Hand-over after the visit to the operator of the indoor model building sites. Visitors there drive radio-controlled machines all day, and the operator's own staff keep them running.

They want a 1:14 compact track loader with hydraulic vertical lift and a sweeper bucket, to clear spilt sand and grit from the roads. We should plan for 200 a year.

**Work**
- The arms lift 1.5 kg at the tool, standing still.
- The hopper takes at least 0.25 kg of grit and tips it over a skip rim 150 mm above the floor. The machine must not tip over with a full hopper at any height.
- A full lift takes 5 s at most.
- The swept width is at least 120 mm.
- It travels at 0.1 m/s or more and climbs their 1 in 4 ramps.

**Limits**
- The storage bays are 400 mm long, 190 mm wide and 190 mm high, and the machine goes in with its sweeper on.
- Staff lift it over the barrier with one hand, so 5.5 kg at most.

**What it must work with**
- Their chargers serve two-cell 7.4 V packs with XT30 and balance plugs. The machine is rated at about 100 W.
- A session lasts 20 minutes. Packs are changed at the barrier, without tools.
- Their hand transmitters have eight channels at 2.4 GHz. If the signal drops, everything must stop.

**Surroundings and upkeep**
- The halls are dry, at 15 to 30 °C, with fine sand everywhere. Visitors run into kerbs and stall things.
- Tracks, brush, pivots and seals will wear. Their workshop has ordinary keys and a small press, and wants to change these parts without replacing whole assemblies.

For planning: we have our own machining, sheet metal, joining, printing and paint shops, and regular suppliers for castings, mouldings, rubber, springs, gears, electronics and model hydraulics.

---

**What the work asks for**

The heaviest lift is 1.5 kg, or 14.7 N, in the hopper, plus a sweeper that I put at 0.65 kg. The machine should weigh 4 to 4.6 kg. At 45 N and a friction of 0.75, each track slips at about 17 N, and that caps the useful drive force. A 1 in 4 ramp takes 11 N of the 34 N available.

Weight ahead of the tracks tips the machine, so the sweeper must be thin and the mass must sit at the rear.

**Two track motors in a 66 mm hull**

Motors on the sprocket axis would be simplest, but a 25 mm gearmotor is 54 mm long and two don't fit across 66 mm. They lie lengthwise instead, side by side, each driving its sprocket through a 15:30 bevel pair in a milled brass box.

Each shaft has 0.45 N m rated at 78 rpm. On the belt's cord radius of 15.5 mm that is 29 N and 0.13 m/s, so the track slips before the motor is overloaded. The belt pulls up to 60 N on the sprocket, 23 mm outside the bearing. That is 1.4 N m, or 116 MPa in the 4.95 mm shaft. It alternates as the shaft turns, so fatigue at the bearing's edge is to be worked out before release, as is a jammed belt, which the shaft's peak torque, also 1.4 N m, pulls at 90 N.

The rubber belt is moulded round endless aramid cords, and its 54 lugs drive in the sprocket's 16 notches. The front idler slides 2 mm each way against a spring of about 60 N, so a trapped stone moves the idler instead of tearing the belt. Rollers and idlers run on sealed bearings because of the sand.

**Lifting straight up, and the worst moment of it**

Each arm rides on a 41 mm rear link and a 78 mm control link. The tool pin rises from 20 mm when sweeping to 244 mm and ends only 13 mm further forward.

Two 10 mm cylinders at 3 MPa push 236 N each. The hard point is the top. There the cylinders act on a lever of about 15 mm round the arms' momentary centre, and the load on 190 mm. The payload takes 14.7 × 190 / 15 = 186 N; sweeper and arms bring it to about 310 N, against 471 N.

The 8 mm tilt cylinders are worst off at full dump, where their lever is 7.7 mm. With the hood open, payload and sweeper make about 1.2 N m, so each must pull about 80 N, and each has 113 N.

The arms are cranked and curved, so they are investment-cast in A356. At 200 of each hand, milling would waste most of a thick block, and a die would not be used enough. Most pivots are 3 mm pins of 42CrMo4 in pressed brass bushes. A lift pin is held at both ends, and its weaker end is the thread's core: 118 N / 4.5 mm² = 26 MPa. Bending governs: at most 118 N × 7.9 mm / 2.6 mm³ = 359 MPa in the lower pin, against 900 MPa if the steel is quenched and tempered. Pins unscrew and bushes press out, which suits the operator's workshop.

**Oil only when it is wanted**

A pump that always runs would heat the oil and drain the pack. Mine starts only when a valve stick moves. Its 17-tooth gears, 1.96 mm wide, give 52 mm³ a turn. At 3,000 rpm that is 2.6 cm³/s, against 6.4 cm³ for a full lift.

Sliding spools would need a linkage from each servo. Rotary spools fit straight on the servo splines, and 12 mm servos set the 13 mm pitch. Servos, valve block and pump share one bent steel bracket, which is built on the bench, slid into the hull from behind and lowered. A relief valve limits the pressure. Two brass pipes run to the tank in the nose.

**A sweeper that can also empty itself**

The 60 mm brush stands right in the hopper's mouth, so a fixed hood would trap the grit. The hood is hinged, and a small cylinder on the third oil circuit swings it and the brush up by about 40 degrees.

An oil motor for the brush would keep the pump running all through sweeping. A 16 mm electric gearmotor does the job at 300 rpm, with its mount reaching into the hollow brush core. The board cuts a stalled brush out.

The hopper is 1 mm sheet and the hood's front 0.6 mm. The cutting edge is rebated, so the floor has no step to hold grit back.

**Weight at the back**

The rear door is the counterweight: investment-cast brass, 3.5 mm thick, about 0.24 kg. In aluminium it would lose 0.16 kg some 170 mm behind the tipping line, which costs about 0.25 kg of tipping load at mid lift.

**Sheet, bar and block at 200 a year**

Most of the structure is laser-cut steel. Tabs locate the hull's main plates, and hull, coupler, hopper and hood are brazed in jigs; pivot holes are reamed or tapped afterwards. This needs no dies, and the shapes stay flat or simply bent. Pins, rods, bushes and cylinders are turned. Gearboxes, valve block, tank and track beams are milled.

Motors, servos, controllers, bearings, seals, hose fittings and the brush are bought.

**Power, hoses and the tilting cab**

The hull floor is full of drives, so the pack lies on a tray under the seat. The cab tilts back 35 degrees by hand and friction washers hold it. That bares pack, plugs and oil filler.

A 15 A fuse protects the board. Hoses of 2.5 mm run along the arms' inner faces in clips and loop freely to the tool. Couplings and a latching plug let the sweeper come off.

**Building and mending it**

Drives go in first, then the tank, hydraulic unit, deck and tray, then tracks, cab, linkage and sweeper. To change a belt, the outer track plate comes off, then the hub cap and sprocket. The hub cap has ten small screws, which is slow.

**Check against the brief**

- Scale 1:14: met. It is 143 mm over the tracks, or 2.0 m at full size, the wide end of its class.
- 1.5 kg at the tool: met for force, at both ends of the lift. I estimate that the machine tips at 1.8 kg at mid lift, so I would drive with no more than 0.6 kg, the 35% usual for tracked loaders.
- 0.25 kg of grit: to be tested. The room behind the brush is 40 × 37 × 138 mm, about 0.3 kg if the brush fills it to the top. Stability with that load is well inside the estimate, to be tested.
- 150 mm rim: met. At full lift and 41 degrees of dump the edge is at 172 mm. Whether damp grit slides at 41 degrees is to be tested.
- Lift in 5 s: 2.5 s without leakage; to be tested.
- Swept width 120 mm: met, 133 mm. The tracks are 143 mm wide outside, so they run on about 5 mm of unswept floor each side.
- 0.1 m/s: met, 0.13 m/s. Ramp: met for force; grip on sand is to be tested. There is no brake, only the shorted motors. They slow a creep down the ramp but may not end it, so standing still there is missed: before release each drive needs a spring-applied brake that holds the loaded machine. Its type and its place in the hull are still to be worked out.
- Storage bay: met, at 351 × 169 × 167 mm. The brush motor's housing stands out 20 mm on the left and is exposed to knocks, so it needs a guard.
- 5.5 kg: met by estimate, to be weighed. One hand still needs a fixed grip, since the cab would tilt.
- 7.4 V and about 100 W: met. The motors' ratings add up to 13.2 A, or 98 W; the servos add short peaks.
- 20 minutes: to be tested. The 1.3 Ah pack allows a mean of 3.9 A.
- Pack change without tools: met. Cab, strap and XT30 plug open by hand, and the pack has a balance socket.
- Eight channels: met, all used. The transmitters must be able to mix the valve sticks into the pump's channel and share the receiver's protocol; the operator has yet to confirm both.
- Stop on lost signal: missed on a ramp, as above, and for raised arms and an open hood. The receiver stops the motors and centres the valves, but a spool that turns freely always leaks, so arms and hood may sink slowly; how fast is to be tested. Before release each of the three circuits needs a pilot-operated check valve on the side that bears the load, and a spool that bleeds both its lines to the return when centred, or trapped pressure could hold that valve open. Such spools alone would let the arms drop, so they come only together with the valves. Where the three valves sit among the hoses is still to be settled.
- Sand: bearings are sealed, but the pivots' bushes are not; their life is to be tested. The rods have only O-rings and need wipers.
- Kerbs and stalls: tracks slip, the relief valve opens and the board stops the brush. Whether the 0.6 mm hood survives a kerb is to be tested.
- 15 to 30 °C: not shown; motors and oil are to be measured at both ends.
- Wearing parts changed singly: met for tracks, brush, seals and pivots. The hood's pins and the cab's screws turn in pressed brass bushes too, since in bare holes they would wear out the brazed hopper and hull themselves.

The model still lacks the drives' brakes, the three check valves, the spools that bleed when centred, the guard, the grip and the wipers.

design.py (build123d, millimetres) builds the pieces and their assembly, and ends with product, the parts list, where each made piece names the folder of its shop programs. Its other words: bodies: what moves as one, the first standing still; joins: how the copies of a body hold; joints: a tree, each at 0 in the pose drawn; stops: copies that meet at the end of a range; loops: pins that close a linkage; couples: gears, screws, belts and cables; springs: their two ends; cables: drawn only; order: each copy with the way it comes from, and how far; show: about six seconds of the product at work; bends: pressed aside as the other moves; yearly: how many are made in a year; spec: the ratings, loads, sizes and flows of such a product; drives: what moves each axis; tools: tool points with their payload; tolerances: datums, sizes and fits that matter, by piece. Part 1 of 5:

FILE: design.py
"""Radio-controlled 1:14 compact track loader with hydraulic vertical lift and a sweeper bucket.

x runs toward the rear door, y across the machine, z up. Places given as (x, z) lie in the side view.
Pieces that stand in the side view are drawn on XY, with their z pointing outward on the left side.
"""
import functools
import math

from build123d import *


LEFT, RIGHT = SIDES = (-1, 1)
X, Y, Z = Vector(1, 0, 0), Vector(0, 1, 0), Vector(0, 0, 1)
ON_BASE = (Align.CENTER, Align.CENTER, Align.MIN)


def polar(origin, length, angle):
    """The point at that distance and angle from another."""
    return origin[0] + length * math.cos(math.radians(angle)), origin[1] + length * math.sin(math.radians(angle))


def bearing(a, b):
    """The direction from a to b, in degrees."""
    return math.degrees(math.atan2(b[1] - a[1], b[0] - a[0]))


def ring(origin, radius, count, start=0):
    return [polar(origin, radius, start + 360 * k / count) for k in range(count)]


def square(origin, half):
    return [(origin[0] + i * half, origin[1] + j * half) for i in SIDES for j in SIDES]


# ISO metric threads and screws
PITCH = {1.6: 0.35, 2: 0.4, 2.5: 0.45, 3: 0.5, 4: 0.7, 5: 0.8}
CLEAR = {1.6: 1.8, 2: 2.2, 2.5: 2.7, 3: 3.2, 4: 4.1, 5: 5.1}
CAP_HEAD = {1.6: (3, 1.5), 2: (3.8, 1.5), 2.5: (4.5, 2), 3: (5.5, 2.5)}  # ISO 4762: head, key
HEX_HEAD = {1.6: (3.2, 1.1), 2.5: (5, 1.7)}  # ISO 4017: flats, height
BEARINGS = {684: (4, 5.6, 9, 4), 685: (5, 6.9, 11, 5), 688: (8, 10.6, 16, 5)}  # bore, inner ring, outside, width
HOUSING = {size: outside - 0.006 for size, (_, _, outside, _) in BEARINGS.items()}  # N7
JOURNAL = {size: inside + 0.006 for size, (inside, *_) in BEARINGS.items()}  # k5
SHEET, THIN = 1.5, 1
EDGE, RELIEF_GROOVE, FINE = 0.3, 0.9, 0.5  # lead-in chamfer, thread relief, fine pitch

# Hull
HULL_IN, HULL_T, HULL_BOTTOM, HULL_TOP = 33, 2, 20, 70
HULL_OUT = HULL_IN + HULL_T
NOSE, NOSE_LEAN, UPSWEEP = (-70, HULL_BOTTOM), 15, (72, HULL_BOTTOM)
TAIL, TAIL_LEAN, TAIL_HEIGHT = (108, 34), 4, 67
TAIL_TOP = polar(TAIL, TAIL_HEIGHT, 90 + TAIL_LEAN)
TOWER_FOOT, TOWER_TOP, COVER_KNEE, TOWER_IN = (30, HULL_TOP), (50, 114.5), (80, 109.5), 49
FLOOR_PATH = [NOSE, UPSWEEP, TAIL]
FLOOR_TABS, TAB = (-45, 0, 45), 12
HOSE_SLOT, DRAINS, DRAIN_D = (91, 72), (-38, 62), 4
TOWER_BOSS, TOWER_HOLE, BACK_TABS, BACK_TAB, SHELF_END, SHELF_NOTCH = (10, 1), (85.5, 38), (8, 24, 40, 56), 8, 62, (66.6, 6.7)
COVER_PATH = [(103, 101), COVER_KNEE, polar(TOWER_TOP, 11.8, bearing(TOWER_TOP, COVER_KNEE))]  # the tilted cab lies against its front edge
COVER_SCREWS, LEDGE_WIDTH, COVER_CORNER = (6, 13), 6, (2, 8.5)
EXHAUST_AT, LOUVRES, LEAD_NOTCH = (12, -12), (8, 12, 16, 20), -15
CAB_PIVOT, CAB_TILT, CAB_LUG_T, CAB_WASHER = (36, 95.5), 35, 2.5, (2.7, 6, 0.5)
DOOR_HALF, DOOR_DEPTH, DOOR_WALL, DOOR_SCREW = 49.5, 11, 3.5, (27, 4)
TAIL_LAMPS, TAIL_LAMP, AMBER_AT, AMBER_LAMP, LENS_T, LAMP_HOLE = [(-34, 47), (34, 47)], (10, 14), (0, 51), (13, 5), 3, 3.1
TRAY_SCREWS = [(-23.5, 65.5), (18.5, 65.5)]

# Undercarriage
TRACK_Y, TRACK_WIDTH, TREAD, BELT_T, BELT_LUGS, LUG_HEIGHT, LUG_WIDTH = 57, 29, 2, 4.5, 54, 2, 6
RAIL = TREAD + BELT_T
PLY_WIDTH, PLY_T, FLIGHT = 24, 0.5, 0.6
ROLLER_R, REAR_IDLER_R, FRONT_IDLER_R, SPROCKET_R, SPROCKET_TEETH = 9, 12, 14, 14, 16
ROLLERS = [(-31 + 21 * k, RAIL + ROLLER_R) for k in range(4)]
REAR_IDLER, FRONT_IDLER, SPROCKET = (55, RAIL + REAR_IDLER_R), (-55.5, RAIL + FRONT_IDLER_R), (37, 43)
AXLES = [*ROLLERS, REAR_IDLER]
WHEEL_WIDTH, INNER_PLATE_T, OUTER_PLATE_Y = 17, 3, 69.5
AXLE_D, AXLE_HEX, AXLE_STEP, AXLE_THREAD, WHEEL_PLAY = 3.98, 5.5, 0.8, 8, 0.2
FRAME_Y = HULL_OUT + INNER_PLATE_T
WHEEL_IN, WHEEL_OUT = TRACK_Y - WHEEL_WIDTH / 2, TRACK_Y + WHEEL_WIDTH / 2
FRAME_SLOPE, FRAME_WINDOW = 15, (-41, 21.5, 0, 33)
FRAME_SCREWS = [(-53, 40), (-29, 46), (-6, 52), (-46, 24), (5, 24)]
BEAM_BOLTS = [(-10.5, 37.5), polar((-10.5, 37.5), 20.5, FRAME_SLOPE)]
ACCESS_BOLTS, ACCESS_T = [(-3.4, -3.6), (3.4, 3.6)], 0.5
IDLER_COVER_BOLTS = [(-44, 29.5), (-44, 16.5), (-54, 15)]
YOKE_HALF, YOKE_GAP, YOKE_FORK, YOKE_BACK, YOKE_TRAVEL = 11.8, 19, -39.5, -33, 2  # it slides so far each way
YOKE_PIN, IDLER_SLOT = (4, 35), 4.25  # idler axle and guide rod are the same dowel
TENSION_Z, TENSION_SEATS, TENSION_D, TENSION_WIRE, BEAM_FRONT = 31, (YOKE_BACK, -15), 7.5, 1.2, -25

# Track drive, 51:1 planetary gearmotor and 15:30 bevel pair
DRIVE_Y, GEARBOX, MOTOR_PLATE_T = 17, 28, 3
BEVEL_MODULE, PINION_TEETH, WHEEL_TEETH, BEVEL_FACE = 0.6, 15, 30, 3
GEARMOTOR_D, GEARMOTOR_LENGTH, GEARMOTOR_SCREWS = 25, 54, [(-8.5, 0), (8.5, 0)]
MOTOR_FACE = SPROCKET[0] - GEARBOX / 2 - MOTOR_PLATE_T
MOTOR_PLATE_SCREWS, CARRIER_SCREWS = square((0, 0), 11), ring((0, 0), 12, 6, 30)
GEARBOX_BORE, CARRIER_FLANGE = 20, 2.5
SHAFT_START, SHAFT_COLLAR, SHAFT_SHOULDER, SHAFT_SQUARE = 2.5, 20.5, 52, 3.5
SHAFT_FLAT, SHAFT_FLAT_AT, SHAFT_TIP, SHIM = 2.5, 27.5, 4.5, 0.3  # the shim, under the carrier's flange, is chosen to take up the end play
CARRIER_Y, CARRIER_R = FRAME_Y + SHIM, 14.4
WHEEL_SEAT, FAR_BEARING, SHAFT_OUTBOARD, SHAFT_HOUSING = 5.98, HULL_IN - 1.5, 4.95, 11.01  # the bearings are tight on the shaft, and slide into H7 seats
HUB_SEAT, HUB_FACE, HUB_SCREWS = 6, 66, ring((0, 0), 7.5, 10)
DECK_SCREW_X = 30

# Lift and tilt linkage
TOWER_PIVOT, LUG_PIVOT, RAM_PIVOT = (92.5, 102.5), (-34, 76.5), (80.5, 38)
ARM_PIVOT, HORN_PIVOT, ROD_PIVOT, KNEE_PIVOT = (76.5, 140), (43.5, 83), (52, 112.5), (-62, 95)
TOOL_PIVOT = (-91, 24)
REAR_TUBE, FRONT_TUBE, TUBE_SPIGOT, TUBE_THREAD = (91.5, 126.5), (-81, 40), 1.8, 9
ARM_Y, LEG_Y, TILT_Y, ARM_WIDTH, LINK_WIDTH, ARM_LUG = 42, 32, 20.5, 11, 13.2, 7
KNEE_FACE, KNEE_SEAT, KNEE_THREAD = TILT_Y + ARM_WIDTH / 2 + 0.2, 5, 11.5
CRANK = (55, 77)  # the legs step inward between these heights
EYE, FORK, EAR_T, SLOT_CUTTER, SLOT_CUTTER_OFF = 5, 5.4, 3, 32, 10.5
ARM_SLOTS = [polar(HORN_PIVOT, SLOT_CUTTER_OFF, -125), polar(ROD_PIVOT, SLOT_CUTTER_OFF, -35)]
LINK_SLOT, LINK_SLOT_CUTTER = polar(ARM_PIVOT, 11, 150), 40
PIN_D, PIN_HOLE, BUSH_D, PIN_THREAD = 2.98, 3.03, 4.5, 3
STUD_D, STUD_HOLE, KNEE_BUSH_D = 3.98, 4.03, 5.5  # knee and hood pins are held at one end only
SHORT_PIN, LINK_PIN, LONG_PIN, HOOD_PIN, KNEE_PIN = 11, 13, 17.5, 3, ARM_WIDTH + 0.4 + KNEE_SEAT
TOWER_PIN, TILT_PIN, TILT_PIN_KEY, TILT_PIN_WAY = LONG_PIN + TOWER_BOSS[1], SHORT_PIN, (1.5, 1.8), 3.5
HOOD_PIN_TIP, KNEE_PIN_TIP = EAR_T, KNEE_THREAD - KNEE_SEAT - 1
HOSE_CLIPS, CLIP_SLOPE, CLIP_WAY, CLIP_SCREW, CLIP_T = [(20, 117), (-35, 105.5)], 12, (7.6, 2.7), 6.8, 1
COUPLING_AT, COUPLING_SLOPE, COUPLING_HOLDER = (-31, 116.5), 12, 7

# Cylinders: bore, stroke, length between the pins when shut
LIFT_RAM, TILT_RAM, HOOD_RAM = (10, 41, 78), (8, 30, 62), (8, 11, 42.4)
ROD_D, RAM_BASE, RAM_PORT, PISTON, EYE_SHANK, ROD_THREAD = 4, 8, 5.3, 4.5, 7.5, 4
RAM_HEAD, HEAD_WALL, HEAD_FLAT, HEAD_PORT = 8, 2.5, 1.5, 2  # the barrel's head, beyond the piston's stroke, holds the rod-side port in line with the base port
GLAND_THREAD, GLAND_NOSE, GLAND_HEAD, GLAND_FLAT, GLAND_SEAL = 4, 5.6, 3, 2.2, (1.1, 0.65, 0.8)  # the seal's room and cord
MOUTH, MOUTH_ANGLE, MOUTH_BLEND, SPIGOT_PLAY = 0.6, 18, 0.5, 0.05  # the barrel's lead-in for the gland's seal, to ISO 3601-2
GLAND_SEAT = MOUTH + GLAND_SEAL[0]  # the seal lies beyond the lead-in, behind the gland's spigot
RAM_SUMP, RAM_LEAD_IN = (5, 1.3), 0.5  # the sump joins the port to the bore
PISTON_CHAMFER = 0.7  # clears the end of the bore, which the reamer leaves undersize
SEAL_GROOVE, SEAL_DEPTH, ROD_SEAL_AT = 1.3, 0.8, 0.9  # for O-rings of 1 mm cord

# Tank and hydraulic unit
TANK_HEIGHT, TANK_DEPTH, TANK_PORT_Y, TANK_PORT_DEPTH, TANK_SCREWS = 35, 16, 10, 8.5, [(4, 3), (4, 32)]
TANK_FOOT, TANK_HALF, TANK_TOP, PLUG_RELIEF = (-68, 26.8), HULL_IN - 0.1, 4.5, 1.3
PORT_D, PORT_BORE, PICKUP, STRAINER, PLUG_HEAD, PLUG_KEY, BREATHER = 7, 4.2, 25.5, (6.8, 8, 2), (6.5, 3.5), (3, 2), (2, 2)
NOSE_SCREWS = [(side * 20, 32.7) for side in SIDES]
BRACKET_X, BRACKET_HALF, BRACKET_T, BRACKET_END, BRACKET_SCREWS = 54, 24, 2, 63.3, [(60.8, 30), (60.8, 50)]
BRACKET_PLAY = 0.15  # a side, so that the plated bracket drops into the painted hull
BRACKET_SIDE = HULL_IN - BRACKET_PLAY
BRACKET_PATH = [(BRACKET_END, BRACKET_SIDE), (BRACKET_X, BRACKET_SIDE), (BRACKET_X, -BRACKET_SIDE), (BRACKET_END, -BRACKET_SIDE)]
BRACKET_BACK = BRACKET_X + BRACKET_T
VALVE, VALVE_LENGTH, VALVE_HALF, VALVE_TOP, VALVE_BOTTOM, VALVE_LEG = (77, 80), 22, 24, 9, -7, 21.8
SPOOLS, SPOOL_D, GALLERY, OIL_GROOVE, SPOOL_SEAL, SPOOL_HEAD, SPOOL_FLAT = (-13, 0, 13), 6, 3.8, 4.5, 8.5, 5.4, 2.2
SPOOL_SCREW, SPOOL_COLLAR, SPOOL_NECK, SPOOL_PLAY, GALLERY_THREAD = -14.7, 9, 4, 0.01, 6
SPOOL_END, SPOOL_MOUTH, REAR_SEAL_D, SEAL_PLATE, SEAL_PLATE_SCREWS = 12.5, 7, 7.7, (37, 9), (-6.5, 6.5)
SPLINE_SOCKET = (4.85, 3.4)  # for the servo's 4.8 mm spline
VALVE_SCREWS, RELIEF_Y, RELIEF_SEAT, RELIEF_THREAD, RELIEF_SPRING, RELIEF_COIL = (-3, 5), 6.5, -1, 3.7, 10, (3, 0.4)
SERVO, SERVO_OFF, SERVO_SCREWS, SERVO_EAR = (23, 12, 22), -5.5, (-14, 14), 2
PUMP, PUMP_SIZE, PUMP_MODULE, PUMP_TEETH, PUMP_GEAR = (72, 42), 30, 0.5, 17, 2
PUMP_CENTRES = PUMP_MODULE * PUMP_TEETH
PUMP_END_PLAY, PUMP_BAND = 0.04, 0.01  # more play would leak, so the faces that set it are held plus or minus this band
GEAR_WIDTH = PUMP_GEAR - PUMP_END_PLAY
PUMP_MOUNT_Y, PUMP_BODY_Y, PUMP_COVER_Y, PUMP_PORT = 5, 10, 18, 4.5
PUMP_MIDDLE, PUMP_SEAL_R, PUMP_SEAL_DEPTH = (0, PUMP_CENTRES / 2), 11, 1.15
PUMP_SCREWS, PUMP_MOTOR_SCREWS, PUMP_FOOT_SCREWS = square(PUMP_MIDDLE, 11.5), [(-9.5, 0), (9.5, 0)], (-4, 10)
LIP_SEAL, SEAL_RECESS, PUMP_DRAIN, DRAIN_GROOVE = (8, 2.5), (6.6, 0.5), (2.7, 1), (1.5, 0.5)
TIP_RECESS = (3.5, 0.8)  # in the pump's cover, over the ends of the motor's shaft and the idler's pin
BANJO, BANJO_D, BANJO_NOSE, BANJO_SOCKET, BANJO_GROOVE = 5.5, 9, 9, 5.5, (7, 3.15)
PIPE_D, PIPE_WALL, PIPE_BEND, PIPE_RISE = 4, 0.5, 6, (30, 45)  # with ISO VG 22 oil the pump draws 0.15 bar at 20 C
SEAL_WASHER, WASHER_D, WASHER_SEAT = 0.5, 7.5, (7.6, 0.3)
BANJO_BOLT, BOLT_SHANK, BOLT_BORE, BOLT_CROSS, BOLT_HEAD, BOLT_KEY = 11.5, 5, 2.5, 2.2, 2.5, (3, 1.8)
BANJO_HALF = BANJO / 2 + SEAL_WASHER
PIPE_Y = VALVE_HALF - WASHER_SEAT[1] + BANJO_HALF
RELIEF_BODY, RELIEF_TAP, RELIEF_SLOT = 7, 6, (1.5, 1)
PUMP_BORE, PUMP_FLAT = 3.06, 1.03  # the drive gear floats on the motor's flatted shaft
ELBOW, NIPPLE = 5, 6.5
HOSE_D, BARB_D, BARB_BORE, SLEEVE_D, SLEEVE = 2.5, 1.8, 1, 3.3, 3  # hose 2.5 x 1.5: stretched over the barb, and squeezed by the sleeve

# Electrics
DECK_Z, DECK_T, TRAY_TOP, TRAY_T, TRAY_ENDS = SPROCKET[1] + GEARBOX / 2, 2, 72, 2, (-41, 26)
TRAY_PATH = [(HULL_IN, 62), (HULL_IN, TRAY_TOP), (-HULL_IN, TRAY_TOP), (-HULL_IN, 62)]
BOARD_X, BOARD, BOARD_T, BOARD_SPACER, BOARD_SCREWS = 8, (40, 46), 1.6, 2.4, [(-14.5, -19.5), (10, 19.5)]
BOARD_Z, TRAY_SLOTS, TRAY_SLOT = DECK_Z + DECK_T + BOARD_SPACER, [(15, -21.2), (-27, 21.2)], (16, 7.5)
BOARD_LEADS = {"battery": ((8, -19.5), 0, 4), "switch": ((14.8, 5), 0, 3), "pump": ((11, 12), 0, 4), "track": ((3, 19), 0, 4), "sound": ((2, 7), 0, 3), "brush": ((-14, 18), 90, 3),
               **{name: ((-16.6, y), 90, 1) for name, y in (("receiver", 11.5), ("beacon", 5), ("lamp 1", -1), ("lamp 2", -7), ("lamp 3", -13))}}  # place, direction of the row, pitch
SOCKET_MOUTH = (2.6, 1.5)  # JST SH, side entry: the leads leave so far in front of a socket's middle, and so high
WIRE_HOLES = {"battery": 1.6, "switch": 0.8, "track": 1.2, "pump": 1.2, "sound": 0.8, "brush": 0.8}  # the other leads have plugs
BATTERY_X, BATTERY, BATTERY_PAD, STRAP_X, STRAP = -3, (68, 34, 15), 1, -12, 10
BATTERY_SOCKET, PLUG_PITCH, PLUG_PIN, PLUG = (-24, 8.5), 5, (2, 5), (11, 5.5, 10.2)  # XT30, right-angled
BALANCE_SOCKET, BEACON_PLUG_AT, BEACON_PLUG = (7.6, 4.2, 6), (-10, -25), (12, 4, 4.5)  # JST XH, 3 poles; in-line pair, 2 poles
RECEIVER_AT, CONTROLLER_X, PUMP_CONTROLLER_AT = (2, 22.3), -4, (29, 15)
SPEAKER_X, SWITCH_AT, SWITCH_SCREWS = -28, (24, 15), (-9.5, 9.5)

# Cab
CAB_IN = 28.5
CAB_OUT = CAB_IN + SHEET
ROOF_PATH = [(49.5, 114.8), (41, 149.3), (8, 153, 200), (-32, 151.5)]
ROOF_SILL = polar(ROOF_PATH[0], 10, bearing(TOWER_TOP, COVER_KNEE))  # closes the gap to the engine cover
ROOF_SCREWS = [(-29, 148.5), (-17, 148.9), (22, 148.2), (36.5, 146.6)]
REAR_WALL_SCREWS = [(up, side * (CAB_IN - EAR_T / 2)) for side in SIDES for up in (9, 24)]
CAB_NOSE, CAB_NECK, CAB_TOE = (-54, TRAY_TOP), (-26, 135), 4.5  # the toe is cut off, to swing past the arms' knees
CLINCH_HOLE = 4.2
MESH = [(-18, 146.5, 3), (-38, 82, 4), (22, 82, 4), (40, 122, 10), (36, 143.5, 5), (8, 147, 100)]
MESH_WINDOW = [(-14.5, 143, 6), (-32.5, 86, 7), (19.5, 86, 7), (36.3, 122.5, 8), (33, 140.5, 7), (8, 143.5, 100)]
MESH_SCREWS, MESH_T, MESH_PITCH, MESH_HOLE = [(-15.3, 143.7), (-33.7, 85), (20, 85), (33.3, 141.2)], 0.8, 5, 3.8  # thick enough to be tumbled
CAB_DOOR_FOOT, CAB_DOOR_HEIGHT, CAB_DOOR_TABS, CAB_DOOR_SKIRT = (-49.8, 73), 78, (14, 44), 1.5
CAB_DOOR_LEAN = bearing(CAB_NOSE, CAB_NECK)
REAR_WINDOW, REAR_WINDOW_AT = (37, 19), 18.5
BEACON_AT, BEACON_D, BEACON_BASE, BEACON_HEIGHT = (20.5, -20.5), 10.5, 2.5, 12
CONSOLE_TOP, CONSOLE_ENDS = 90.5, (-39, 32.5)

# Coupler and sweeper, in the tool's own frame: origin on the tool pin, x rearward along the hopper's floor
TOOL_TILT, TILT_LEVER = 5, polar((0, 0), 17.5, 108)
SKID, HOPPER_HALF, HOPPER_FRONT, BACK_LEAN, BACK_HEIGHT, STEP_HALF = -10, 69, -80, 96, 38, 38
HOPPER_FLOOR = SKID + SHEET - THIN  # it lies flush in a rebate of the cutting edge, whose underside is level with the skids
HOPPER_HEEL = (-30, SKID)
HOPPER_PATH = [(HOPPER_FRONT, HOPPER_FLOOR), polar(HOPPER_HEEL, (HOPPER_FLOOR - SKID) / math.sin(math.radians(BACK_LEAN)), BACK_LEAN), polar(HOPPER_HEEL, 46, BACK_LEAN),
               polar(polar(HOPPER_HEEL, 46, BACK_LEAN), 15, -35)]
COUPLER_HALF, COUPLER_T, COUPLER_FOOT, COUPLER_HEIGHT, COUPLER_BEVEL = 49, 2, 7, 37.1, 1.5
LATCH_Y, LATCH_OUT, LATCH_T, LATCH_HOLE, LATCH_DRAW, LATCH_SCREW, LEDGE_TOP = 45, 6.5, 4, 3.6, 0.3, 8, COUPLER_FOOT - 0.6
COUPLER_WINDOW, COUPLER_WINDOW_UP, EAR_WINDOW, LEDGE_WAIST = (24, 24), 17, (19.5, 12, 12), 4
GUIDE_UP, GUIDE_PLAY, GUIDE_WIDTH, GUIDE_REACH, GUIDE_TAPER = 14, 0.4, 5, 14, 18
BRUSH, BRUSH_R, BRUSH_HALF, BRUSH_CORE = (-103, 20), 30, 53, 14
HOOD_HALF, HOOD_DECK, HOOD_SKIRT, HOOD_T, HOOD_BEND, HOOD_HOLE = 71, 29, -1.5, 0.6, 0.8, (-50, 2)
HOOD_OUT, HOOD_SEAM, HOOD_BREAK = HOOD_HALF + THIN, 0.45, 0.2
HOOD_PATH = [(-43.3, HOOD_DECK), (-59, HOOD_DECK), (-87, 55.5), (-117.7, 55.5), (-138.5, 34.7), (-138.5, 8)]
HOOD_APRON = [*HOOD_PATH[:2], polar(HOOD_PATH[2], HOOD_SEAM, bearing(HOOD_PATH[2], HOOD_PATH[1]))]
HOOD_FRONT = [polar(HOOD_PATH[2], HOOD_SEAM, 180), *[(*p, HOOD_BEND) for p in HOOD_PATH[3:5]], HOOD_PATH[5]]
HOOD_PIVOT, HOOD_LEVER, HOOD_RAM_PIVOT, HOOD_RAM_Y, CHEEK_T = (-37, 39), (-24.6, 51.3), (-17.2, -1.5), 63.8, 2
EDGE_X, EDGE_LAP, EDGE_BEVEL, EDGE_LAND = -97, 5, 10, 0.2
MOUNT_T, MOUNT_HUB, CAP_FLANGE, CAP_LENGTH, CAP_R, CAP_SCREWS, CAP_PORT = 4, 31, 4, 16, 15.5, ring((0, 0), 19.2, 6), (10, 10.5)
LEAD_SOCKET, LEAD_PLUG, LEAD_PIN, LEAD_PINS = (6.4, 2.5), (6.4, 8, 4), (0.8, 3), (-0.8, 0.8)
BRUSH_MOTOR_SCREWS, FLANGE_SCREWS, FLANGE_T, BRUSH_FLOAT, MOUNT_RING = [(-5.5, 0), (5.5, 0)], ring((0, 0), 14, 3), 3.5, 0.6, (33, 44, 2.5)
BRUSH_MOTOR_SEAT, BRUSH_SHAFT_SCREW, BRUSH_MOTOR_LENGTH = 9 - MOUNT_HUB, MOUNT_HUB - HOOD_OUT + 3.2, 38.5


# ---------------------------------------------------------------- sketches and features

def outline(*corners, plane=Plane.XY):
    """A closed outline; a corner (x, y, r) is rounded."""
    if sum(a[0] * b[1] - b[0] * a[1] for a, b in zip(corners, [*corners[1:], corners[0]])) < 0:
        corners = corners[::-1]
    with BuildSketch(plane) as sketch:
        Polygon(*[c[:2] for c in corners], align=None)
        for c in corners:
            if len(c) > 2:
                fillet(sketch.vertices().sort_by_distance((c[0], c[1], 0))[0], c[2])
    return sketch.sketch


def rectangle(x0, y0, x1, y1, r=0, plane=Plane.XY):
    return outline(*[(x, y, r) if r else (x, y) for x, y in ((x0, y0), (x1, y0), (x1, y1), (x0, y1))], plane=plane)


def section(*corners):
    """The half section (radius, z) of a round piece."""
    return outline(*corners, plane=Plane.XZ)


def folded(path, t, radius):
    """The section of a bent sheet that lies to the left of a path; a corner (x, y, r) has its own inside radius."""
    ways = [bearing(a, b) for a, b in zip(path, path[1:])]
    near, far = [path[0]], [polar(path[0], t, ways[0] + 90)]
    for corner, before, after in zip(path[1:], ways, ways[1:]):
        turn, r = (after - before + 180) % 360 - 180, corner[2] if len(corner) > 2 else radius
        near.append((*corner[:2], r + t * (turn > 0)))
        far.append((*polar(corner, t / math.cos(math.radians(turn / 2)), before + turn / 2 + 90), r + t * (turn < 0)))
    return outline(*near, path[-1], polar(path[-1], t, ways[-1] + 90), *far[::-1])


def facet(a, b):
    """The face of a bent sheet from a to b: x along it, y across, z out of the metal."""
    along = (Vector(*b[:2]) - Vector(*a[:2])).normalized()
    return Plane(a[:2], x_dir=along, z_dir=along.cross(Z))


def holes(points, d, plane=Plane.XY, depth=100):
    with Locations(plane), Locations(*points):
        Hole(d / 2, depth)


def bore(at, along, d, depth, point=False):
    """A hole from a face, flat or ending in the drill's point."""
    with Locations(Plane(at, z_dir=along)):
        Cylinder(d / 2, depth, align=ON_BASE, mode=Mode.SUBTRACT)
        if point:
            with Locations((0, 0, depth)):
                Cone(d / 2, 0, 0.3 * d, align=ON_BASE, mode=Mode.SUBTRACT)


def tapped(at, along, d, depth):
    """A blind thread, drilled two pitches deeper."""
    bore(at, along, d - PITCH[d], depth + 2 * PITCH[d], point=True)
    bore(at, along, d, depth)


def boss(at, along, d, height):
    with Locations(Plane(at, z_dir=along)):
        Cylinder(d / 2, height, align=ON_BASE)


def block(x, y, z, mode=Mode.ADD):
    """A box between two bounds on each axis."""
    with Locations((x[0], y[0], z[0])):
        Box(x[1] - x[0], y[1] - y[0], z[1] - z[0], align=(Align.MIN,) * 3, mode=mode)


def hexagon(flats, z=0):
    return outline(*ring((0, 0), flats / math.sqrt(3), 6), plane=Plane.XY.offset(z))


def hexagon_socket(top, flats, depth):
    """Broached into a hole that is drilled a little deeper."""
    extrude(hexagon(flats, top), -depth, mode=Mode.SUBTRACT)
    bore((0, 0, top), -Z, flats, depth + 0.5, point=True)


def involute_teeth(module, teeth, backlash, steps=4):
    """One tooth's flank as (radius, half angle in degrees), from root to tip."""
    pitch = module * teeth / 2
    base, root, tip = pitch * math.cos(math.radians(20)), pitch - 1.25 * module, pitch + module
    roll = lambda r: math.tan(a := math.acos(min(base / r, 1))) - a
    start = max(base, root)
    radii = [root] * (root < base) + [start + (tip - start) * k / (steps - 1) for k in range(steps)]
    return [(r, math.degrees((math.pi * module / 2 - backlash) / (2 * pitch) + roll(pitch) - roll(r))) for r in radii]


# ---------------------------------------------------------------- hull

def tank_point(depth, height):
    return polar(polar(TANK_FOOT, depth, -NOSE_LEAN), height, 90 - NOSE_LEAN)


def around(origin, points):
    return [(origin[0] + x, origin[1] + y) for x, y in points]


def make_hull_side():
    with BuildPart() as part:
        with BuildSketch():
            add(outline(NOSE, (*UPSWEEP, 2 * HULL_T), TAIL, TAIL_TOP, (102.5, 109.5, 7), COVER_KNEE, TOWER_TOP, TOWER_FOOT,
                        (-52, HULL_TOP, 3), (*polar(NOSE, 45.5, 90 - NOSE_LEAN), 3)))
            with Locations(*[(x, HULL_BOTTOM) for x in FLOOR_TABS]):
                Rectangle(TAB + 0.2, 2 * HULL_T, mode=Mode.SUBTRACT)
            with Locations(HOSE_SLOT):
                SlotOverall(30, 10, rotation=90, mode=Mode.SUBTRACT)
        extrude(amount=HULL_T)
        holes([SPROCKET], GEARBOX_BORE + 0.3)
        holes([*around(SPROCKET, CARRIER_SCREWS), *TRAY_SCREWS, *BRACKET_SCREWS, *[tank_point(*p) for p in TANK_SCREWS]], CLEAR[2])
        holes(FRAME_SCREWS, 2)
        holes(BEAM_BOLTS, 4)  # room for the bolts' tips
        holes([TOWER_PIVOT, RAM_PIVOT], 3)
    return part.part


def make_hull_floor():
    upsweep = facet(UPSWEEP, TAIL)
    with BuildPart() as part:
        extrude(folded(FLOOR_PATH, HULL_T, HULL_T), HULL_IN, both=True)
        for x in FLOOR_TABS:
            block((x - TAB / 2, x + TAB / 2), (HULL_BOTTOM, HULL_BOTTOM + HULL_T), (-HULL_OUT, HULL_OUT))
        with BuildSketch(upsweep), Locations(SWITCH_AT):
            Rectangle(5, 10)
        extrude(amount=-HULL_T, mode=Mode.SUBTRACT)
        holes([(x, 0) for x in DRAINS], DRAIN_D, Plane.XZ.offset(-HULL_BOTTOM), HULL_T)
        holes([(SWITCH_AT[0], SWITCH_AT[1] + y) for y in SWITCH_SCREWS], CLEAR[2], upsweep, 3)
    return part.part


def make_tower_plate():
    with BuildPart() as part:
        with BuildSketch():
            add(outline((73.5, TAIL[1], 2), TAIL, TAIL_TOP, (102.5, 110, 8.5), (80.5, 110, 11), (75, HULL_TOP, 17), (50, HULL_TOP), (50, 68.3), (70, 60, 26)))
            with Locations(*[polar(TAIL, up, 90 + TAIL_LEAN) for up in BACK_TABS]):
                Rectangle(2 * SHEET, BACK_TAB + 0.2, rotation=TAIL_LEAN, mode=Mode.SUBTRACT)
        extrude(amount=SHEET)
        holes([TOWER_PIVOT, RAM_PIVOT], PIN_HOLE)
        holes([TOWER_HOLE], 2)
    return part.part


def make_tower_boss():
    return tube(CLEAR[3], *TOWER_BOSS)


def make_tower_back():
    """Closes the tower at the rear, and is tabbed into the tower plate; drawn from its foot, y upward."""
    with BuildPart() as part:
        with BuildSketch():
            add(rectangle(HULL_OUT, 0, TOWER_IN, TAIL_HEIGHT - 2))
            with Locations(*[(TOWER_IN, up) for up in BACK_TABS]):
                Rectangle(2 * SHEET, BACK_TAB)
        extrude(amount=SHEET)
    return part.part


def make_door_lug():
    with BuildPart() as part:
        extrude(outline((0, -3.5), (DOOR_SCREW[1] + 3, -3.5, 3), (DOOR_SCREW[1] + 3, 3.5, 3), (0, 3.5)), EAR_T)
        holes([(DOOR_SCREW[1], 0)], 2.5)
    return part.part


def make_shelf():
    """The fender between hull and tower, seen from above."""
    with BuildPart() as part:
        extrude(outline((21, HULL_OUT), (SHELF_END, HULL_OUT), (SHELF_END, TOWER_IN), (50, TOWER_IN), (21, HULL_OUT + 1)), SHEET)
        holes([(SHELF_NOTCH[0], ARM_Y)], 2 * SHELF_NOTCH[1])  # round the lift cylinder
    return part.part


def make_ledge():
    with BuildPart() as part:
        extrude(rectangle(COVER_SCREWS[0] - 4, -LEDGE_WIDTH / 2, COVER_SCREWS[1] + 3, LEDGE_WIDTH / 2), HULL_T)
        holes([(x, 0) for x in COVER_SCREWS], 2)
    return part.part


def make_cab_lug():
    """Stiffens the tower's front edge and carries the cab."""
    way = bearing(TOWER_FOOT, TOWER_TOP)
    low, high = polar(TOWER_FOOT, 4, way), polar(TOWER_FOOT, 37, way)
    with BuildPart() as part:
        with BuildSketch():
            add(outline(low, polar(low, 6, way - 90), polar(high, 6, way - 90), high))
            with Locations(polar(CAB_PIVOT, 2.5, way - 90)):
                SlotCenterToCenter(5, 7, rotation=way - 90)
        extrude(amount=CAB_LUG_T)
        holes([CAB_PIVOT], BUSH_D)
    return part.part


def make_lug_base():
    with BuildPart() as part:
        extrude(rectangle(-52, HULL_OUT, -28, ARM_Y + FORK / 2 + EAR_T), HULL_T)
    return part.part


def lug_ear(hole):
    with BuildPart() as part:
        extrude(outline((-51, HULL_TOP), (-29, HULL_TOP), (-29, 81.5, 4.5), (-37, 81.5, 5), (-51, 72)), EAR_T)
        holes([LUG_PIVOT], hole)
    return part.part


def make_outer_lug_ear():
    return lug_ear(PIN_HOLE)


def make_inner_lug_ear():
    return lug_ear(3)


def make_engine_cover():
    rear, front = facet(*COVER_PATH[:2]), facet(*COVER_PATH[1:])
    with BuildPart() as part:
        extrude(folded(COVER_PATH, SHEET, SHEET), HULL_IN - 0.3, both=True)
        with BuildSketch(rear):
            with Locations(*[(11, -y) for y in LOUVRES]):
                SlotOverall(12, 1.8)
            with Locations(*[(13, side * HULL_IN) for side in SIDES]):  # for hoses and leads
                RectangleRounded(13, 18, 2.5)
            with Locations((0, -LEAD_NOTCH)):
                SlotOverall(9, 3.5)
        extrude(amount=-SHEET, mode=Mode.SUBTRACT)
        with BuildSketch(front), Locations(*[(math.dist(*COVER_PATH[1:]), side * HULL_IN) for side in SIDES]):  # clear of the tilted cab's bolts
            Rectangle(2 * COVER_CORNER[0], 2 * COVER_CORNER[1])
        extrude(amount=-SHEET, mode=Mode.SUBTRACT)
        holes([(EXHAUST_AT[0], -EXHAUST_AT[1])], CLEAR[3], rear, 3)
        holes([(x, side * (HULL_IN - LEDGE_WIDTH / 2)) for x in COVER_SCREWS for side in SIDES], CLEAR[2], front, 3)
    return part.part


def make_exhaust():
    with BuildPart() as part:
        revolve(section((0, 0), (3.8, 0), (3.8, 1.5), (3, 2.3), (3, 9.5), (2.25, 9.5), (2.25, 8), (0, 6.65)), Axis.Z)
        tapped((0, 0, 0), Z, 3, 4.3)
    return part.part


def door_body(inset):
    """The door's outer shape, or the room inside it; x across, y up, z to the rear."""
    top, face, half = TAIL_HEIGHT - inset, DOOR_DEPTH - inset, DOOR_HALF - inset
    with BuildPart() as part:
        extrude(outline((inset, 0), (top, 0), (top, 3 - inset / 2, 1.5), (top - 7 + inset / 2, face, 3), (24, face, 20), (inset, face - 4, 4 - inset), plane=Plane.YZ), half,
                both=True)
        extrude(outline((-half, 0), (half, 0), (half, face + 0.5, 5 - inset), (-half, face + 0.5, 5 - inset), plane=Plane.XZ), -TAIL_HEIGHT, mode=Mode.INTERSECT)
    return part.part


def door_casting():
    lamps = [*[(at, TAIL_LAMP, 1) for at in TAIL_LAMPS], (AMBER_AT, AMBER_LAMP, 2)]
    outside, room = door_body(0), door_body(DOOR_WALL)
    with BuildPart() as part:
        add(outside)
        add(room, mode=Mode.SUBTRACT)
        for (x, y), (w, h), r in lamps:
            seat = Plane.XY.offset(DOOR_DEPTH)
            extrude(rectangle(x - w / 2 - 1.5, y - h / 2 - 1.5, x + w / 2 + 1.5, y + h / 2 + 1.5, r + 1.5, seat), 1.5)
            extrude(rectangle(x - w / 2 - 0.2, y - h / 2 - 0.2, x + w / 2 + 0.2, y + h / 2 + 0.2, r + 0.2, seat), 1.5, mode=Mode.SUBTRACT)
            extrude(rectangle(x - w / 2 - 1, y - h / 2 - 1, x + w / 2 + 1, y + h / 2 + 1, r + 1, seat.offset(-2.3)), -DOOR_WALL, mode=Mode.SUBTRACT)  # cored, for an even wall
    return part.part


def make_rear_door():
    """Thick-walled brass: it is the counterweight."""
    casting = door_casting()
    with BuildPart() as part:
        add(casting)
        holes([*TAIL_LAMPS, AMBER_AT], LAMP_HOLE)
        holes([DOOR_SCREW], CLEAR[2.5], Plane.YZ)
    return part.part


def lens(size, r):
    with BuildPart() as part:
        extrude(rectangle(-size[0] / 2, -size[1] / 2, size[0] / 2, size[1] / 2, r), LENS_T)
    return part.part


def make_tail_lens():
    return lens(TAIL_LAMP, 1)


def make_amber_lens():
    return lens(AMBER_LAMP, 2)


# ---------------------------------------------------------------- undercarriage

def belt_line(offset):
    """The loop at that distance outside the belt's running face."""
    with BuildSketch() as sketch:
        wheels = [(FRONT_IDLER, FRONT_IDLER_R), (REAR_IDLER, REAR_IDLER_R), (SPROCKET, SPROCKET_R)]
        runs = []
        for (a, ra), (b, rb) in zip(wheels, wheels[1:] + wheels[:1]):
            out = bearing(a, b) - math.degrees(math.acos((ra - rb) / math.dist(a, b)))
            runs.append((polar(a, ra + offset, out), polar(b, rb + offset, out), out, b, rb + offset))
        with BuildLine():
            for (start, end, out, centre, r), following in zip(runs, runs[1:] + runs[:1]):
                Line(start, end)
                ThreePointArc(end, polar(centre, r, out + (following[2] - out) % 360 / 2), following[0])
        make_face()
    return sketch.sketch


def tread_block(side):
    """One ribbed block: x along the belt, y outward with its top at 0, z across."""
    edge, ribs = TRACK_WIDTH / 2, []
    for z in (3.4, 5.8, 8.2, 10.6):
        ribs += [(0, side * (z - 0.5)), (-0.35, side * z), (0, side * (z + 0.5))]
    with BuildPart() as part:
        extrude(outline((-TREAD - 1, -side * 0.9), (0, -side * 0.2), *ribs, (0, side * (edge - 2)), (-TREAD - 1, side * (edge + 0.4)), plane=Plane.YZ), 5, both=True)
        extrude(outline((-4.2, -TREAD - 1), (4.2, -TREAD - 1), (3.1, 0.5), (-3.1, 0.5)), edge - 0.1, both=True, mode=Mode.INTERSECT)
    return part.part


def pitch_rise():
    """How far outside the running face the cords lie: there the lugs' pitch is the sprocket's, however the belt is bent."""
    return (SPROCKET_TEETH * belt_line(0).wire().length - math.tau * BELT_LUGS * SPROCKET_R) / (math.tau * (BELT_LUGS - SPROCKET_TEETH))


@functools.cache
def make_cord_ply():
    """Endless aramid cords, vulcanised into the track."""
    inner, outer = (belt_line(pitch_rise() + side * PLY_T / 2) for side in SIDES)
    with BuildPart() as part:
        extrude(outer, PLY_WIDTH / 2, both=True)
        extrude(inner, PLY_WIDTH / 2, both=True, mode=Mode.SUBTRACT)
    return part.part


def make_track():
    """Moulded in the shape in which it is fitted, not as a ring"""
    inner, outer, top, rise, ply = belt_line(0), belt_line(BELT_T), belt_line(RAIL).wire(), pitch_rise(), make_cord_ply()
    line = belt_line(rise).wire()
    start = line.param_at_point((*polar(SPROCKET, SPROCKET_R + rise, 45), 0))

    def station(k):
        at, way = line @ ((start + k / BELT_LUGS) % 1), line % ((start + k / BELT_LUGS) % 1)
        return Plane(at, x_dir=way if Z.cross(way).dot(at - Vector(*BEAM_BOLTS[0])) > 0 else -way, z_dir=Z)

    blocks, lugs, flights, rows = [], [], [], [tread_block(side) for side in SIDES]
    for k in range(BELT_LUGS):
        place = station(k)
        lugs.append(place * outline((-1.7, 1 - rise), (-0.8, -rise - LUG_HEIGHT), (0.8, -rise - LUG_HEIGHT), (1.7, 1 - rise)))
        flights.append(station(k + 0.5) * rectangle(-FLIGHT / 2, -rise - 0.5, FLIGHT / 2, 0))  # left by the ribs that carry the cords in the mould
        a, b = (top.closest_points(place.from_local_coords((x, RAIL - rise)))[0] for x in (-3.3, 3.3))
        blocks.append(Plane((a + b) / 2, x_dir=b - a, z_dir=Z) * rows[k % 2])
    with BuildPart() as part:
        extrude(outer, TRACK_WIDTH / 2, both=True)
        extrude(inner, TRACK_WIDTH / 2, both=True, mode=Mode.SUBTRACT)
        chamfer([e for face in part.faces().filter_by(Plane.XY) for e in face.inner_wires()[0].edges()], 1.2)
        extrude([lug.face() for lug in lugs], LUG_WIDTH / 2, both=True)
        add(blocks)
        extrude([flight.face() for flight in flights], TRACK_WIDTH / 2, both=True, mode=Mode.SUBTRACT)
        add(ply, mode=Mode.SUBTRACT)
    return part.part


@functools.cache
def make_left_inner_track_plate():
    with BuildPart() as part:
        with BuildSketch():
            add(outline((-61, 10.5, 3), (61, 10.5, 4), (61, 22, 4), (55, 28, 4), (55, 67.5, 17), (-57, 43.5, 4), (-57, 31, 3), (-61, 26, 2)))
            add(rectangle(*FRAME_WINDOW, 3), mode=Mode.SUBTRACT)
            with Locations((FRONT_IDLER[0] - YOKE_PIN[0], FRONT_IDLER[1])):  # open to the front, for the idler's axle
                SlotOverall(3 * YOKE_PIN[0] + 2 * YOKE_TRAVEL, IDLER_SLOT, mode=Mode.SUBTRACT)
        extrude(amount=INNER_PLATE_T)
        holes([SPROCKET], GEARBOX_BORE + 0.3)
        holes([*around(SPROCKET, CARRIER_SCREWS), *FRAME_SCREWS], CLEAR[2])
        holes(BEAM_BOLTS, 3)
        with Locations(*[Plane((*at, 0), z_dir=-Z) for at in AXLES]):
            CounterSinkHole(CLEAR[3] / 2, 3.4, counter_sink_angle=90)
    return part.part


def make_right_inner_track_plate():
    return mirror(make_left_inner_track_plate(), Plane.XY)


def make_outer_track_plate():
    with BuildPart() as part:
        with BuildSketch():
            add(outline((-62, 12, 3), (60, 12, 4), (60, 26.5, 4), (20, 26.5, 14), (17, 50.5, 3), (-65.5, 27, 3)))
            with Locations(FRONT_IDLER):  # its ends stop the idler's axle
                SlotOverall(YOKE_PIN[0] + 2 * YOKE_TRAVEL, IDLER_SLOT, mode=Mode.SUBTRACT)
        extrude(amount=SHEET)
        holes(IDLER_COVER_BOLTS, 1.6)
        holes(AXLES, CLEAR[2.5])
        holes(BEAM_BOLTS, 6)
        holes([p for at in BEAM_BOLTS for p in around(at, ACCESS_BOLTS)], CLEAR[1.6])
    return part.part


def make_idler_cover():
    with BuildPart() as part:
        extrude(outline((-62, 12, 3), (-40.8, 12, 2), (-40.8, 33.8, 3), (-65.5, 27, 3)), THIN)
        holes(IDLER_COVER_BOLTS, CLEAR[1.6])
    return part.part


def make_access_cover():
    with BuildPart() as part:
        with BuildSketch():
            RectangleRounded(13, 12.4, 2, rotation=FRAME_SLOPE)
        extrude(amount=ACCESS_T)
        holes(ACCESS_BOLTS, CLEAR[1.6])
    return part.part


@functools.cache
def make_left_track_beam():
    """Ties the outer plate to the inner, seats the tension spring and guides the yoke's rod."""
    width = OUTER_PLATE_Y - FRAME_Y
    with BuildPart() as part:
        extrude(outline((BEAM_FRONT, 26, 1), (17, 26, 1), (15.5, 49.3, 2), (BEAM_FRONT, 38, 1)), width)
        holes(BEAM_BOLTS, CLEAR[3])
        for at in BEAM_BOLTS:
            bore((*at, width), -Z, 6, 4.5)
            for p in around(at, ACCESS_BOLTS):
                tapped((*p, width), -Z, 1.6, 4)
        mouth = (BEAM_FRONT, TENSION_Z, TRACK_Y - FRAME_Y)
        bore(mouth, X, TENSION_D + 0.5, TENSION_SEATS[1] - BEAM_FRONT)
        bore(mouth, X, CLEAR[4], YOKE_FORK + YOKE_PIN[1] + YOKE_TRAVEL + 0.5 - BEAM_FRONT, point=True)
    return part.part


def make_right_track_beam():
    return mirror(make_left_track_beam(), Plane.XY)


def make_yoke():
    """Carries the front idler, whose axle runs in slots of both track plates."""
    with BuildPart() as part:
        extrude(outline((-60, 12.5, 3), (-41, 12.5, 2), (-40, 26, 5), (YOKE_BACK, 26, 1), (YOKE_BACK, 35.8, 1), (-61, 27.5, 3)), YOKE_HALF, both=True)
        block((-65, YOKE_FORK), (10, 40), (-YOKE_GAP / 2, YOKE_GAP / 2), Mode.SUBTRACT)
        holes([FRONT_IDLER], YOKE_PIN[0] - 0.02)
        bore((YOKE_BACK, TENSION_Z, 0), -X, YOKE_PIN[0] - 0.02, YOKE_BACK - YOKE_FORK)
    return part.part


def coil(outer, wire, length):
    with BuildPart() as part:
        revolve(section((outer / 2 - wire, 0), (outer / 2, 0), (outer / 2, length), (outer / 2 - wire, length)), Axis.Z)
    return part.part


def make_tension_spring():
    return coil(TENSION_D, TENSION_WIRE, TENSION_SEATS[1] - TENSION_SEATS[0])


def wheel(r):
    """Two treads that straddle the belt's lugs, on two 684 bearings."""
    seat, depth, half, groove = HOUSING[684] / 2, BEARINGS[684][3], WHEEL_WIDTH / 2, LUG_WIDTH / 2 + 0.5
    one = [(seat - 0.75, half - depth), (seat, half - depth), (seat, half - EDGE), (seat + EDGE, half), (r - 0.5, half), (r, half - 0.5), (r, groove),
           (r - LUG_HEIGHT - 0.5, groove)]
    with BuildPart() as part:
        revolve(section(*one, *[(x, -z) for x, z in one[::-1]]), Axis.Z)
    return part.part


def make_roller():
    return wheel(ROLLER_R)


def make_rear_idler():
    return wheel(REAR_IDLER_R)


def make_front_idler():
    return wheel(FRONT_IDLER_R)


def make_axle():
    """Screwed to both plates; the bearings slide onto it."""
    shoulder, end, r = WHEEL_IN - FRAME_Y, OUTER_PLATE_Y - FRAME_Y, AXLE_D / 2
    with BuildPart() as part:
        extrude(hexagon(AXLE_HEX), shoulder - AXLE_STEP)
        revolve(section((0, 0), (2.6, 0), (2.6, shoulder), (r, shoulder), (r, end - EDGE), (r - EDGE, end), (0, end)), Axis.Z)
        tapped((0, 0, 0), Z, 3, AXLE_THREAD)
        tapped((0, 0, end), -Z, 2.5, 5.5)
    return part.part


def tube(inside, outside, length):
    with BuildPart() as part:
        Cylinder(outside / 2, length, align=ON_BASE)
        Hole(inside / 2)
    return part.part


def make_axle_spacer():
    return tube(4.1, 5.6, OUTER_PLATE_Y - WHEEL_OUT - WHEEL_PLAY)


def make_bearing_spacer():
    return tube(4.1, 5.6, WHEEL_WIDTH - 2 * BEARINGS[684][3])


def make_idler_spacer():
    return tube(4.1, 5.6, (YOKE_GAP - WHEEL_WIDTH) / 2)


def make_idler_sleeve():
    return tube(4.1, 5.6, TRACK_Y - YOKE_HALF - FRAME_Y - WHEEL_PLAY)


def make_yoke_pin():
    return dowel(*YOKE_PIN)


def make_sprocket():
    """z counts from the shaft's shoulder."""
    face, rim = HUB_FACE - SHAFT_SHOULDER, TRACK_Y - SHAFT_SHOULDER
    with BuildPart() as part:
        revolve(section((0, 0), (6, 0), (6, rim - 2.5), (SPROCKET_R, rim - 2.5), (SPROCKET_R, rim + 2.5), (9.5, rim + 2.5), (9.5, face), (5.5, face), (5.5, HUB_SEAT), (0, HUB_SEAT)), Axis.Z)
        holes(ring((0, 0), SPROCKET_R - 0.3, SPROCKET_TEETH), 4)
        Box(SHAFT_SQUARE, SHAFT_SQUARE, 2 * face, mode=Mode.SUBTRACT)
        for p in HUB_SCREWS:
            tapped((*p, face), -Z, 1.6, 3.6)
    return part.part


def make_hub_cap():
    with BuildPart() as part:
        Cylinder(9.5, THIN, align=ON_BASE)
        holes(HUB_SCREWS, CLEAR[1.6])
    return part.part

# ---------------------------------------------------------------- track drive

def make_gearbox():
    """z runs along the output shaft from the pinion's axis; the motor comes in at -x."""
    half, face = GEARBOX / 2, HULL_IN - DRIVE_Y
    seat = SHAFT_START - DRIVE_Y
    with BuildPart() as part:
        extrude(rectangle(-half, -half, half, half, 1), face, both=True)
        bore((0, 0, face), -Z, GEARBOX_BORE, face - seat - BEARINGS[685][3])
        bore((0, 0, face), -Z, SHAFT_HOUSING, face - seat)
        bore((0, 0, seat), -Z, 8, 0.6)
        bore((-half, 0, 0), X, 12, half)
        for p in CARRIER_SCREWS:
            tapped((*p, face), -Z, 2, 5.5)
        for y, z in MOTOR_PLATE_SCREWS:
            tapped((-half, y, z), X, 2, 3.8)
        for side in SIDES:
            tapped((DECK_SCREW_X - SPROCKET[0], side * half, 0), -side * Y, 2, 3.6)
    return part.part


def make_motor_plate():
    with BuildPart() as part:
        extrude(rectangle(-GEARBOX / 2, -GEARBOX / 2, GEARBOX / 2, GEARBOX / 2, 1), MOTOR_PLATE_T)
        holes([(0, 0)], 7.2)
        holes(MOTOR_PLATE_SCREWS, CLEAR[2])
        with Locations(*[(*p, MOTOR_PLATE_T) for p in GEARMOTOR_SCREWS]):
            CounterSinkHole(CLEAR[3] / 2, 3.4, counter_sink_angle=90)
    return part.part


def make_bearing_carrier():
    """z counts from the flange's seating face; the spigot centres in the gearbox."""
    seat, spigot, r = SHAFT_HOUSING / 2, FAR_BEARING - CARRIER_Y, GEARBOX_BORE / 2 - 0.02
    floor = spigot + BEARINGS[685][3]
    with BuildPart() as part:
        revolve(section((seat + EDGE, spigot), (r - EDGE, spigot), (r, spigot + EDGE), (r, 0), (CARRIER_R, 0), (CARRIER_R, CARRIER_FLANGE), (7, CARRIER_FLANGE), (7, 12),
                        (2.75, 12), (2.75, 0), (4.5, 0), (4.5, floor), (seat, floor), (seat, spigot + EDGE)), Axis.Z)
        holes(CARRIER_SCREWS, CLEAR[2])
    return part.part


def make_drive_shaft():
    """z counts from the machine's middle."""
    collar, neck, seat = SHAFT_START + BEARINGS[685][3], SHAFT_SHOULDER + HUB_SEAT - 0.2, JOURNAL[685] / 2
    outboard = FAR_BEARING + BEARINGS[685][3]
    with BuildPart() as part:
        revolve(section((0, SHAFT_START), (seat - EDGE, SHAFT_START), (seat, SHAFT_START + EDGE), (seat, collar), (3.4, collar), (3.4, SHAFT_COLLAR),
                        (WHEEL_SEAT / 2, SHAFT_COLLAR), (WHEEL_SEAT / 2, FAR_BEARING - 0.1), (seat, FAR_BEARING - 0.1), (seat, outboard), (SHAFT_OUTBOARD / 2, outboard + EDGE),
                        (SHAFT_OUTBOARD / 2, neck),
                        (1.15, neck), (1.15, neck + RELIEF_GROOVE), (1.5, neck + RELIEF_GROOVE), (1.5, neck + SHAFT_TIP - EDGE), (1.2, neck + SHAFT_TIP), (0, neck + SHAFT_TIP)), Axis.Z)
        with BuildSketch(Plane.XY.offset(SHAFT_SHOULDER)):
            Circle(4)
            Rectangle(SHAFT_SQUARE - 0.04, SHAFT_SQUARE - 0.04, mode=Mode.SUBTRACT)
        extrude(amount=neck - SHAFT_SHOULDER, mode=Mode.SUBTRACT)
        block((SHAFT_FLAT, 4), (-3, 3), (SHAFT_FLAT_AT - 2.5, SHAFT_FLAT_AT + 2.5), Mode.SUBTRACT)  # flat for the bevel wheel's set screw
    return part.part


def bevel_teeth(teeth, mate, phase=0):
    """A straight bevel gear's rim, with its apex at the origin."""
    cone, r = math.atan2(teeth, mate), BEVEL_MODULE * teeth / 2
    virtual, slant = r / math.cos(cone), r / math.sin(cone)
    on_back = lambda rise, k=1: (k * (r + rise * math.cos(cone)), k * (slant * math.cos(cone) - rise * math.sin(cone)))
    flank = [(on_back(radius - virtual), angle / math.cos(cone)) for radius, angle in involute_teeth(BEVEL_MODULE, teeth / math.cos(cone), 0.1, 3)]
    rays = [polar((0, 0), x / z, 360 * (k + phase) / teeth + way * angle) for k in range(teeth) for way in SIDES for (x, z), angle in flank[::-way]]
    toe, high, low = 1 - BEVEL_FACE / slant, 1.1 * BEVEL_MODULE, -1.8 * BEVEL_MODULE
    with BuildPart() as part:
        loft([outline(*[(x * z, y * z) for x, y in rays], plane=Plane.XY.offset(z)) for z in (2, 12)], ruled=True)
        revolve(section((0, on_back(low, toe)[1]), on_back(low, toe), on_back(high, toe), on_back(high), on_back(low), (0, on_back(low)[1])), Axis.Z, mode=Mode.INTERSECT)
    return part.part


def make_bevel_pinion():
    rim, back = bevel_teeth(PINION_TEETH, WHEEL_TEETH), GEARBOX / 2 - 0.3
    with BuildPart() as part:
        add(rim)
        boss((0, 0, 9.2), Z, 7, back - 9.2)
        with BuildSketch():
            Circle(2.02)
            with Locations((2.52, 0)):
                Rectangle(2, 4, mode=Mode.SUBTRACT)
        extrude(amount=back, mode=Mode.SUBTRACT)
    return part.part


def make_bevel_wheel():
    rim, back = bevel_teeth(WHEEL_TEETH, PINION_TEETH, 0.5), FAR_BEARING - DRIVE_Y
    with BuildPart() as part:
        add(rim)
        revolve(section((0, SHAFT_COLLAR - DRIVE_Y), (4, SHAFT_COLLAR - DRIVE_Y), (4, 5), (6, 5), (6, back - 1), (3.4, back - 1), (3.4, back), (0, back)), Axis.Z)
        holes([(0, 0)], 6)
        bore((0, 0, SHAFT_FLAT_AT - DRIVE_Y), X, 3, 7)
    return part.part


def make_shim():
    with BuildPart() as part:
        Cylinder(CARRIER_R, SHIM, align=ON_BASE)
        holes([(0, 0)], GEARBOX_BORE + 0.2)
        holes(CARRIER_SCREWS, CLEAR[2])
    return part.part


def make_gearmotor():
    with BuildPart() as part:
        revolve(section((2.05, 2.5), (3.5, 2.5), (3.5, 0), (GEARMOTOR_D / 2, 0), (GEARMOTOR_D / 2, -23), (12.2, -23), (12.2, -GEARMOTOR_LENGTH), (3, -GEARMOTOR_LENGTH),
                        (3, -GEARMOTOR_LENGTH - 1.5), (0, -GEARMOTOR_LENGTH - 1.5), (0, -8), (2.05, -8)), Axis.Z)
        for p in GEARMOTOR_SCREWS:
            bore((*p, 0), -Z, 3, 5)
    return part.part


def flatted_shaft(d, start, end, flat):
    with BuildPart() as part:
        boss((0, 0, start), Z, d, end - start)
        block((d / 2 - 0.5, d), (-d, d), (flat, end), Mode.SUBTRACT)
    return part.part


def make_gearmotor_shaft():
    return flatted_shaft(4, -7.95, 10.5, 3)


# ---------------------------------------------------------------- lift linkage

def coupling_holder():
    return Plane(Vector(*COUPLING_AT, ARM_Y), x_dir=Z, z_dir=polar((0, 0), 1, COUPLING_SLOPE))
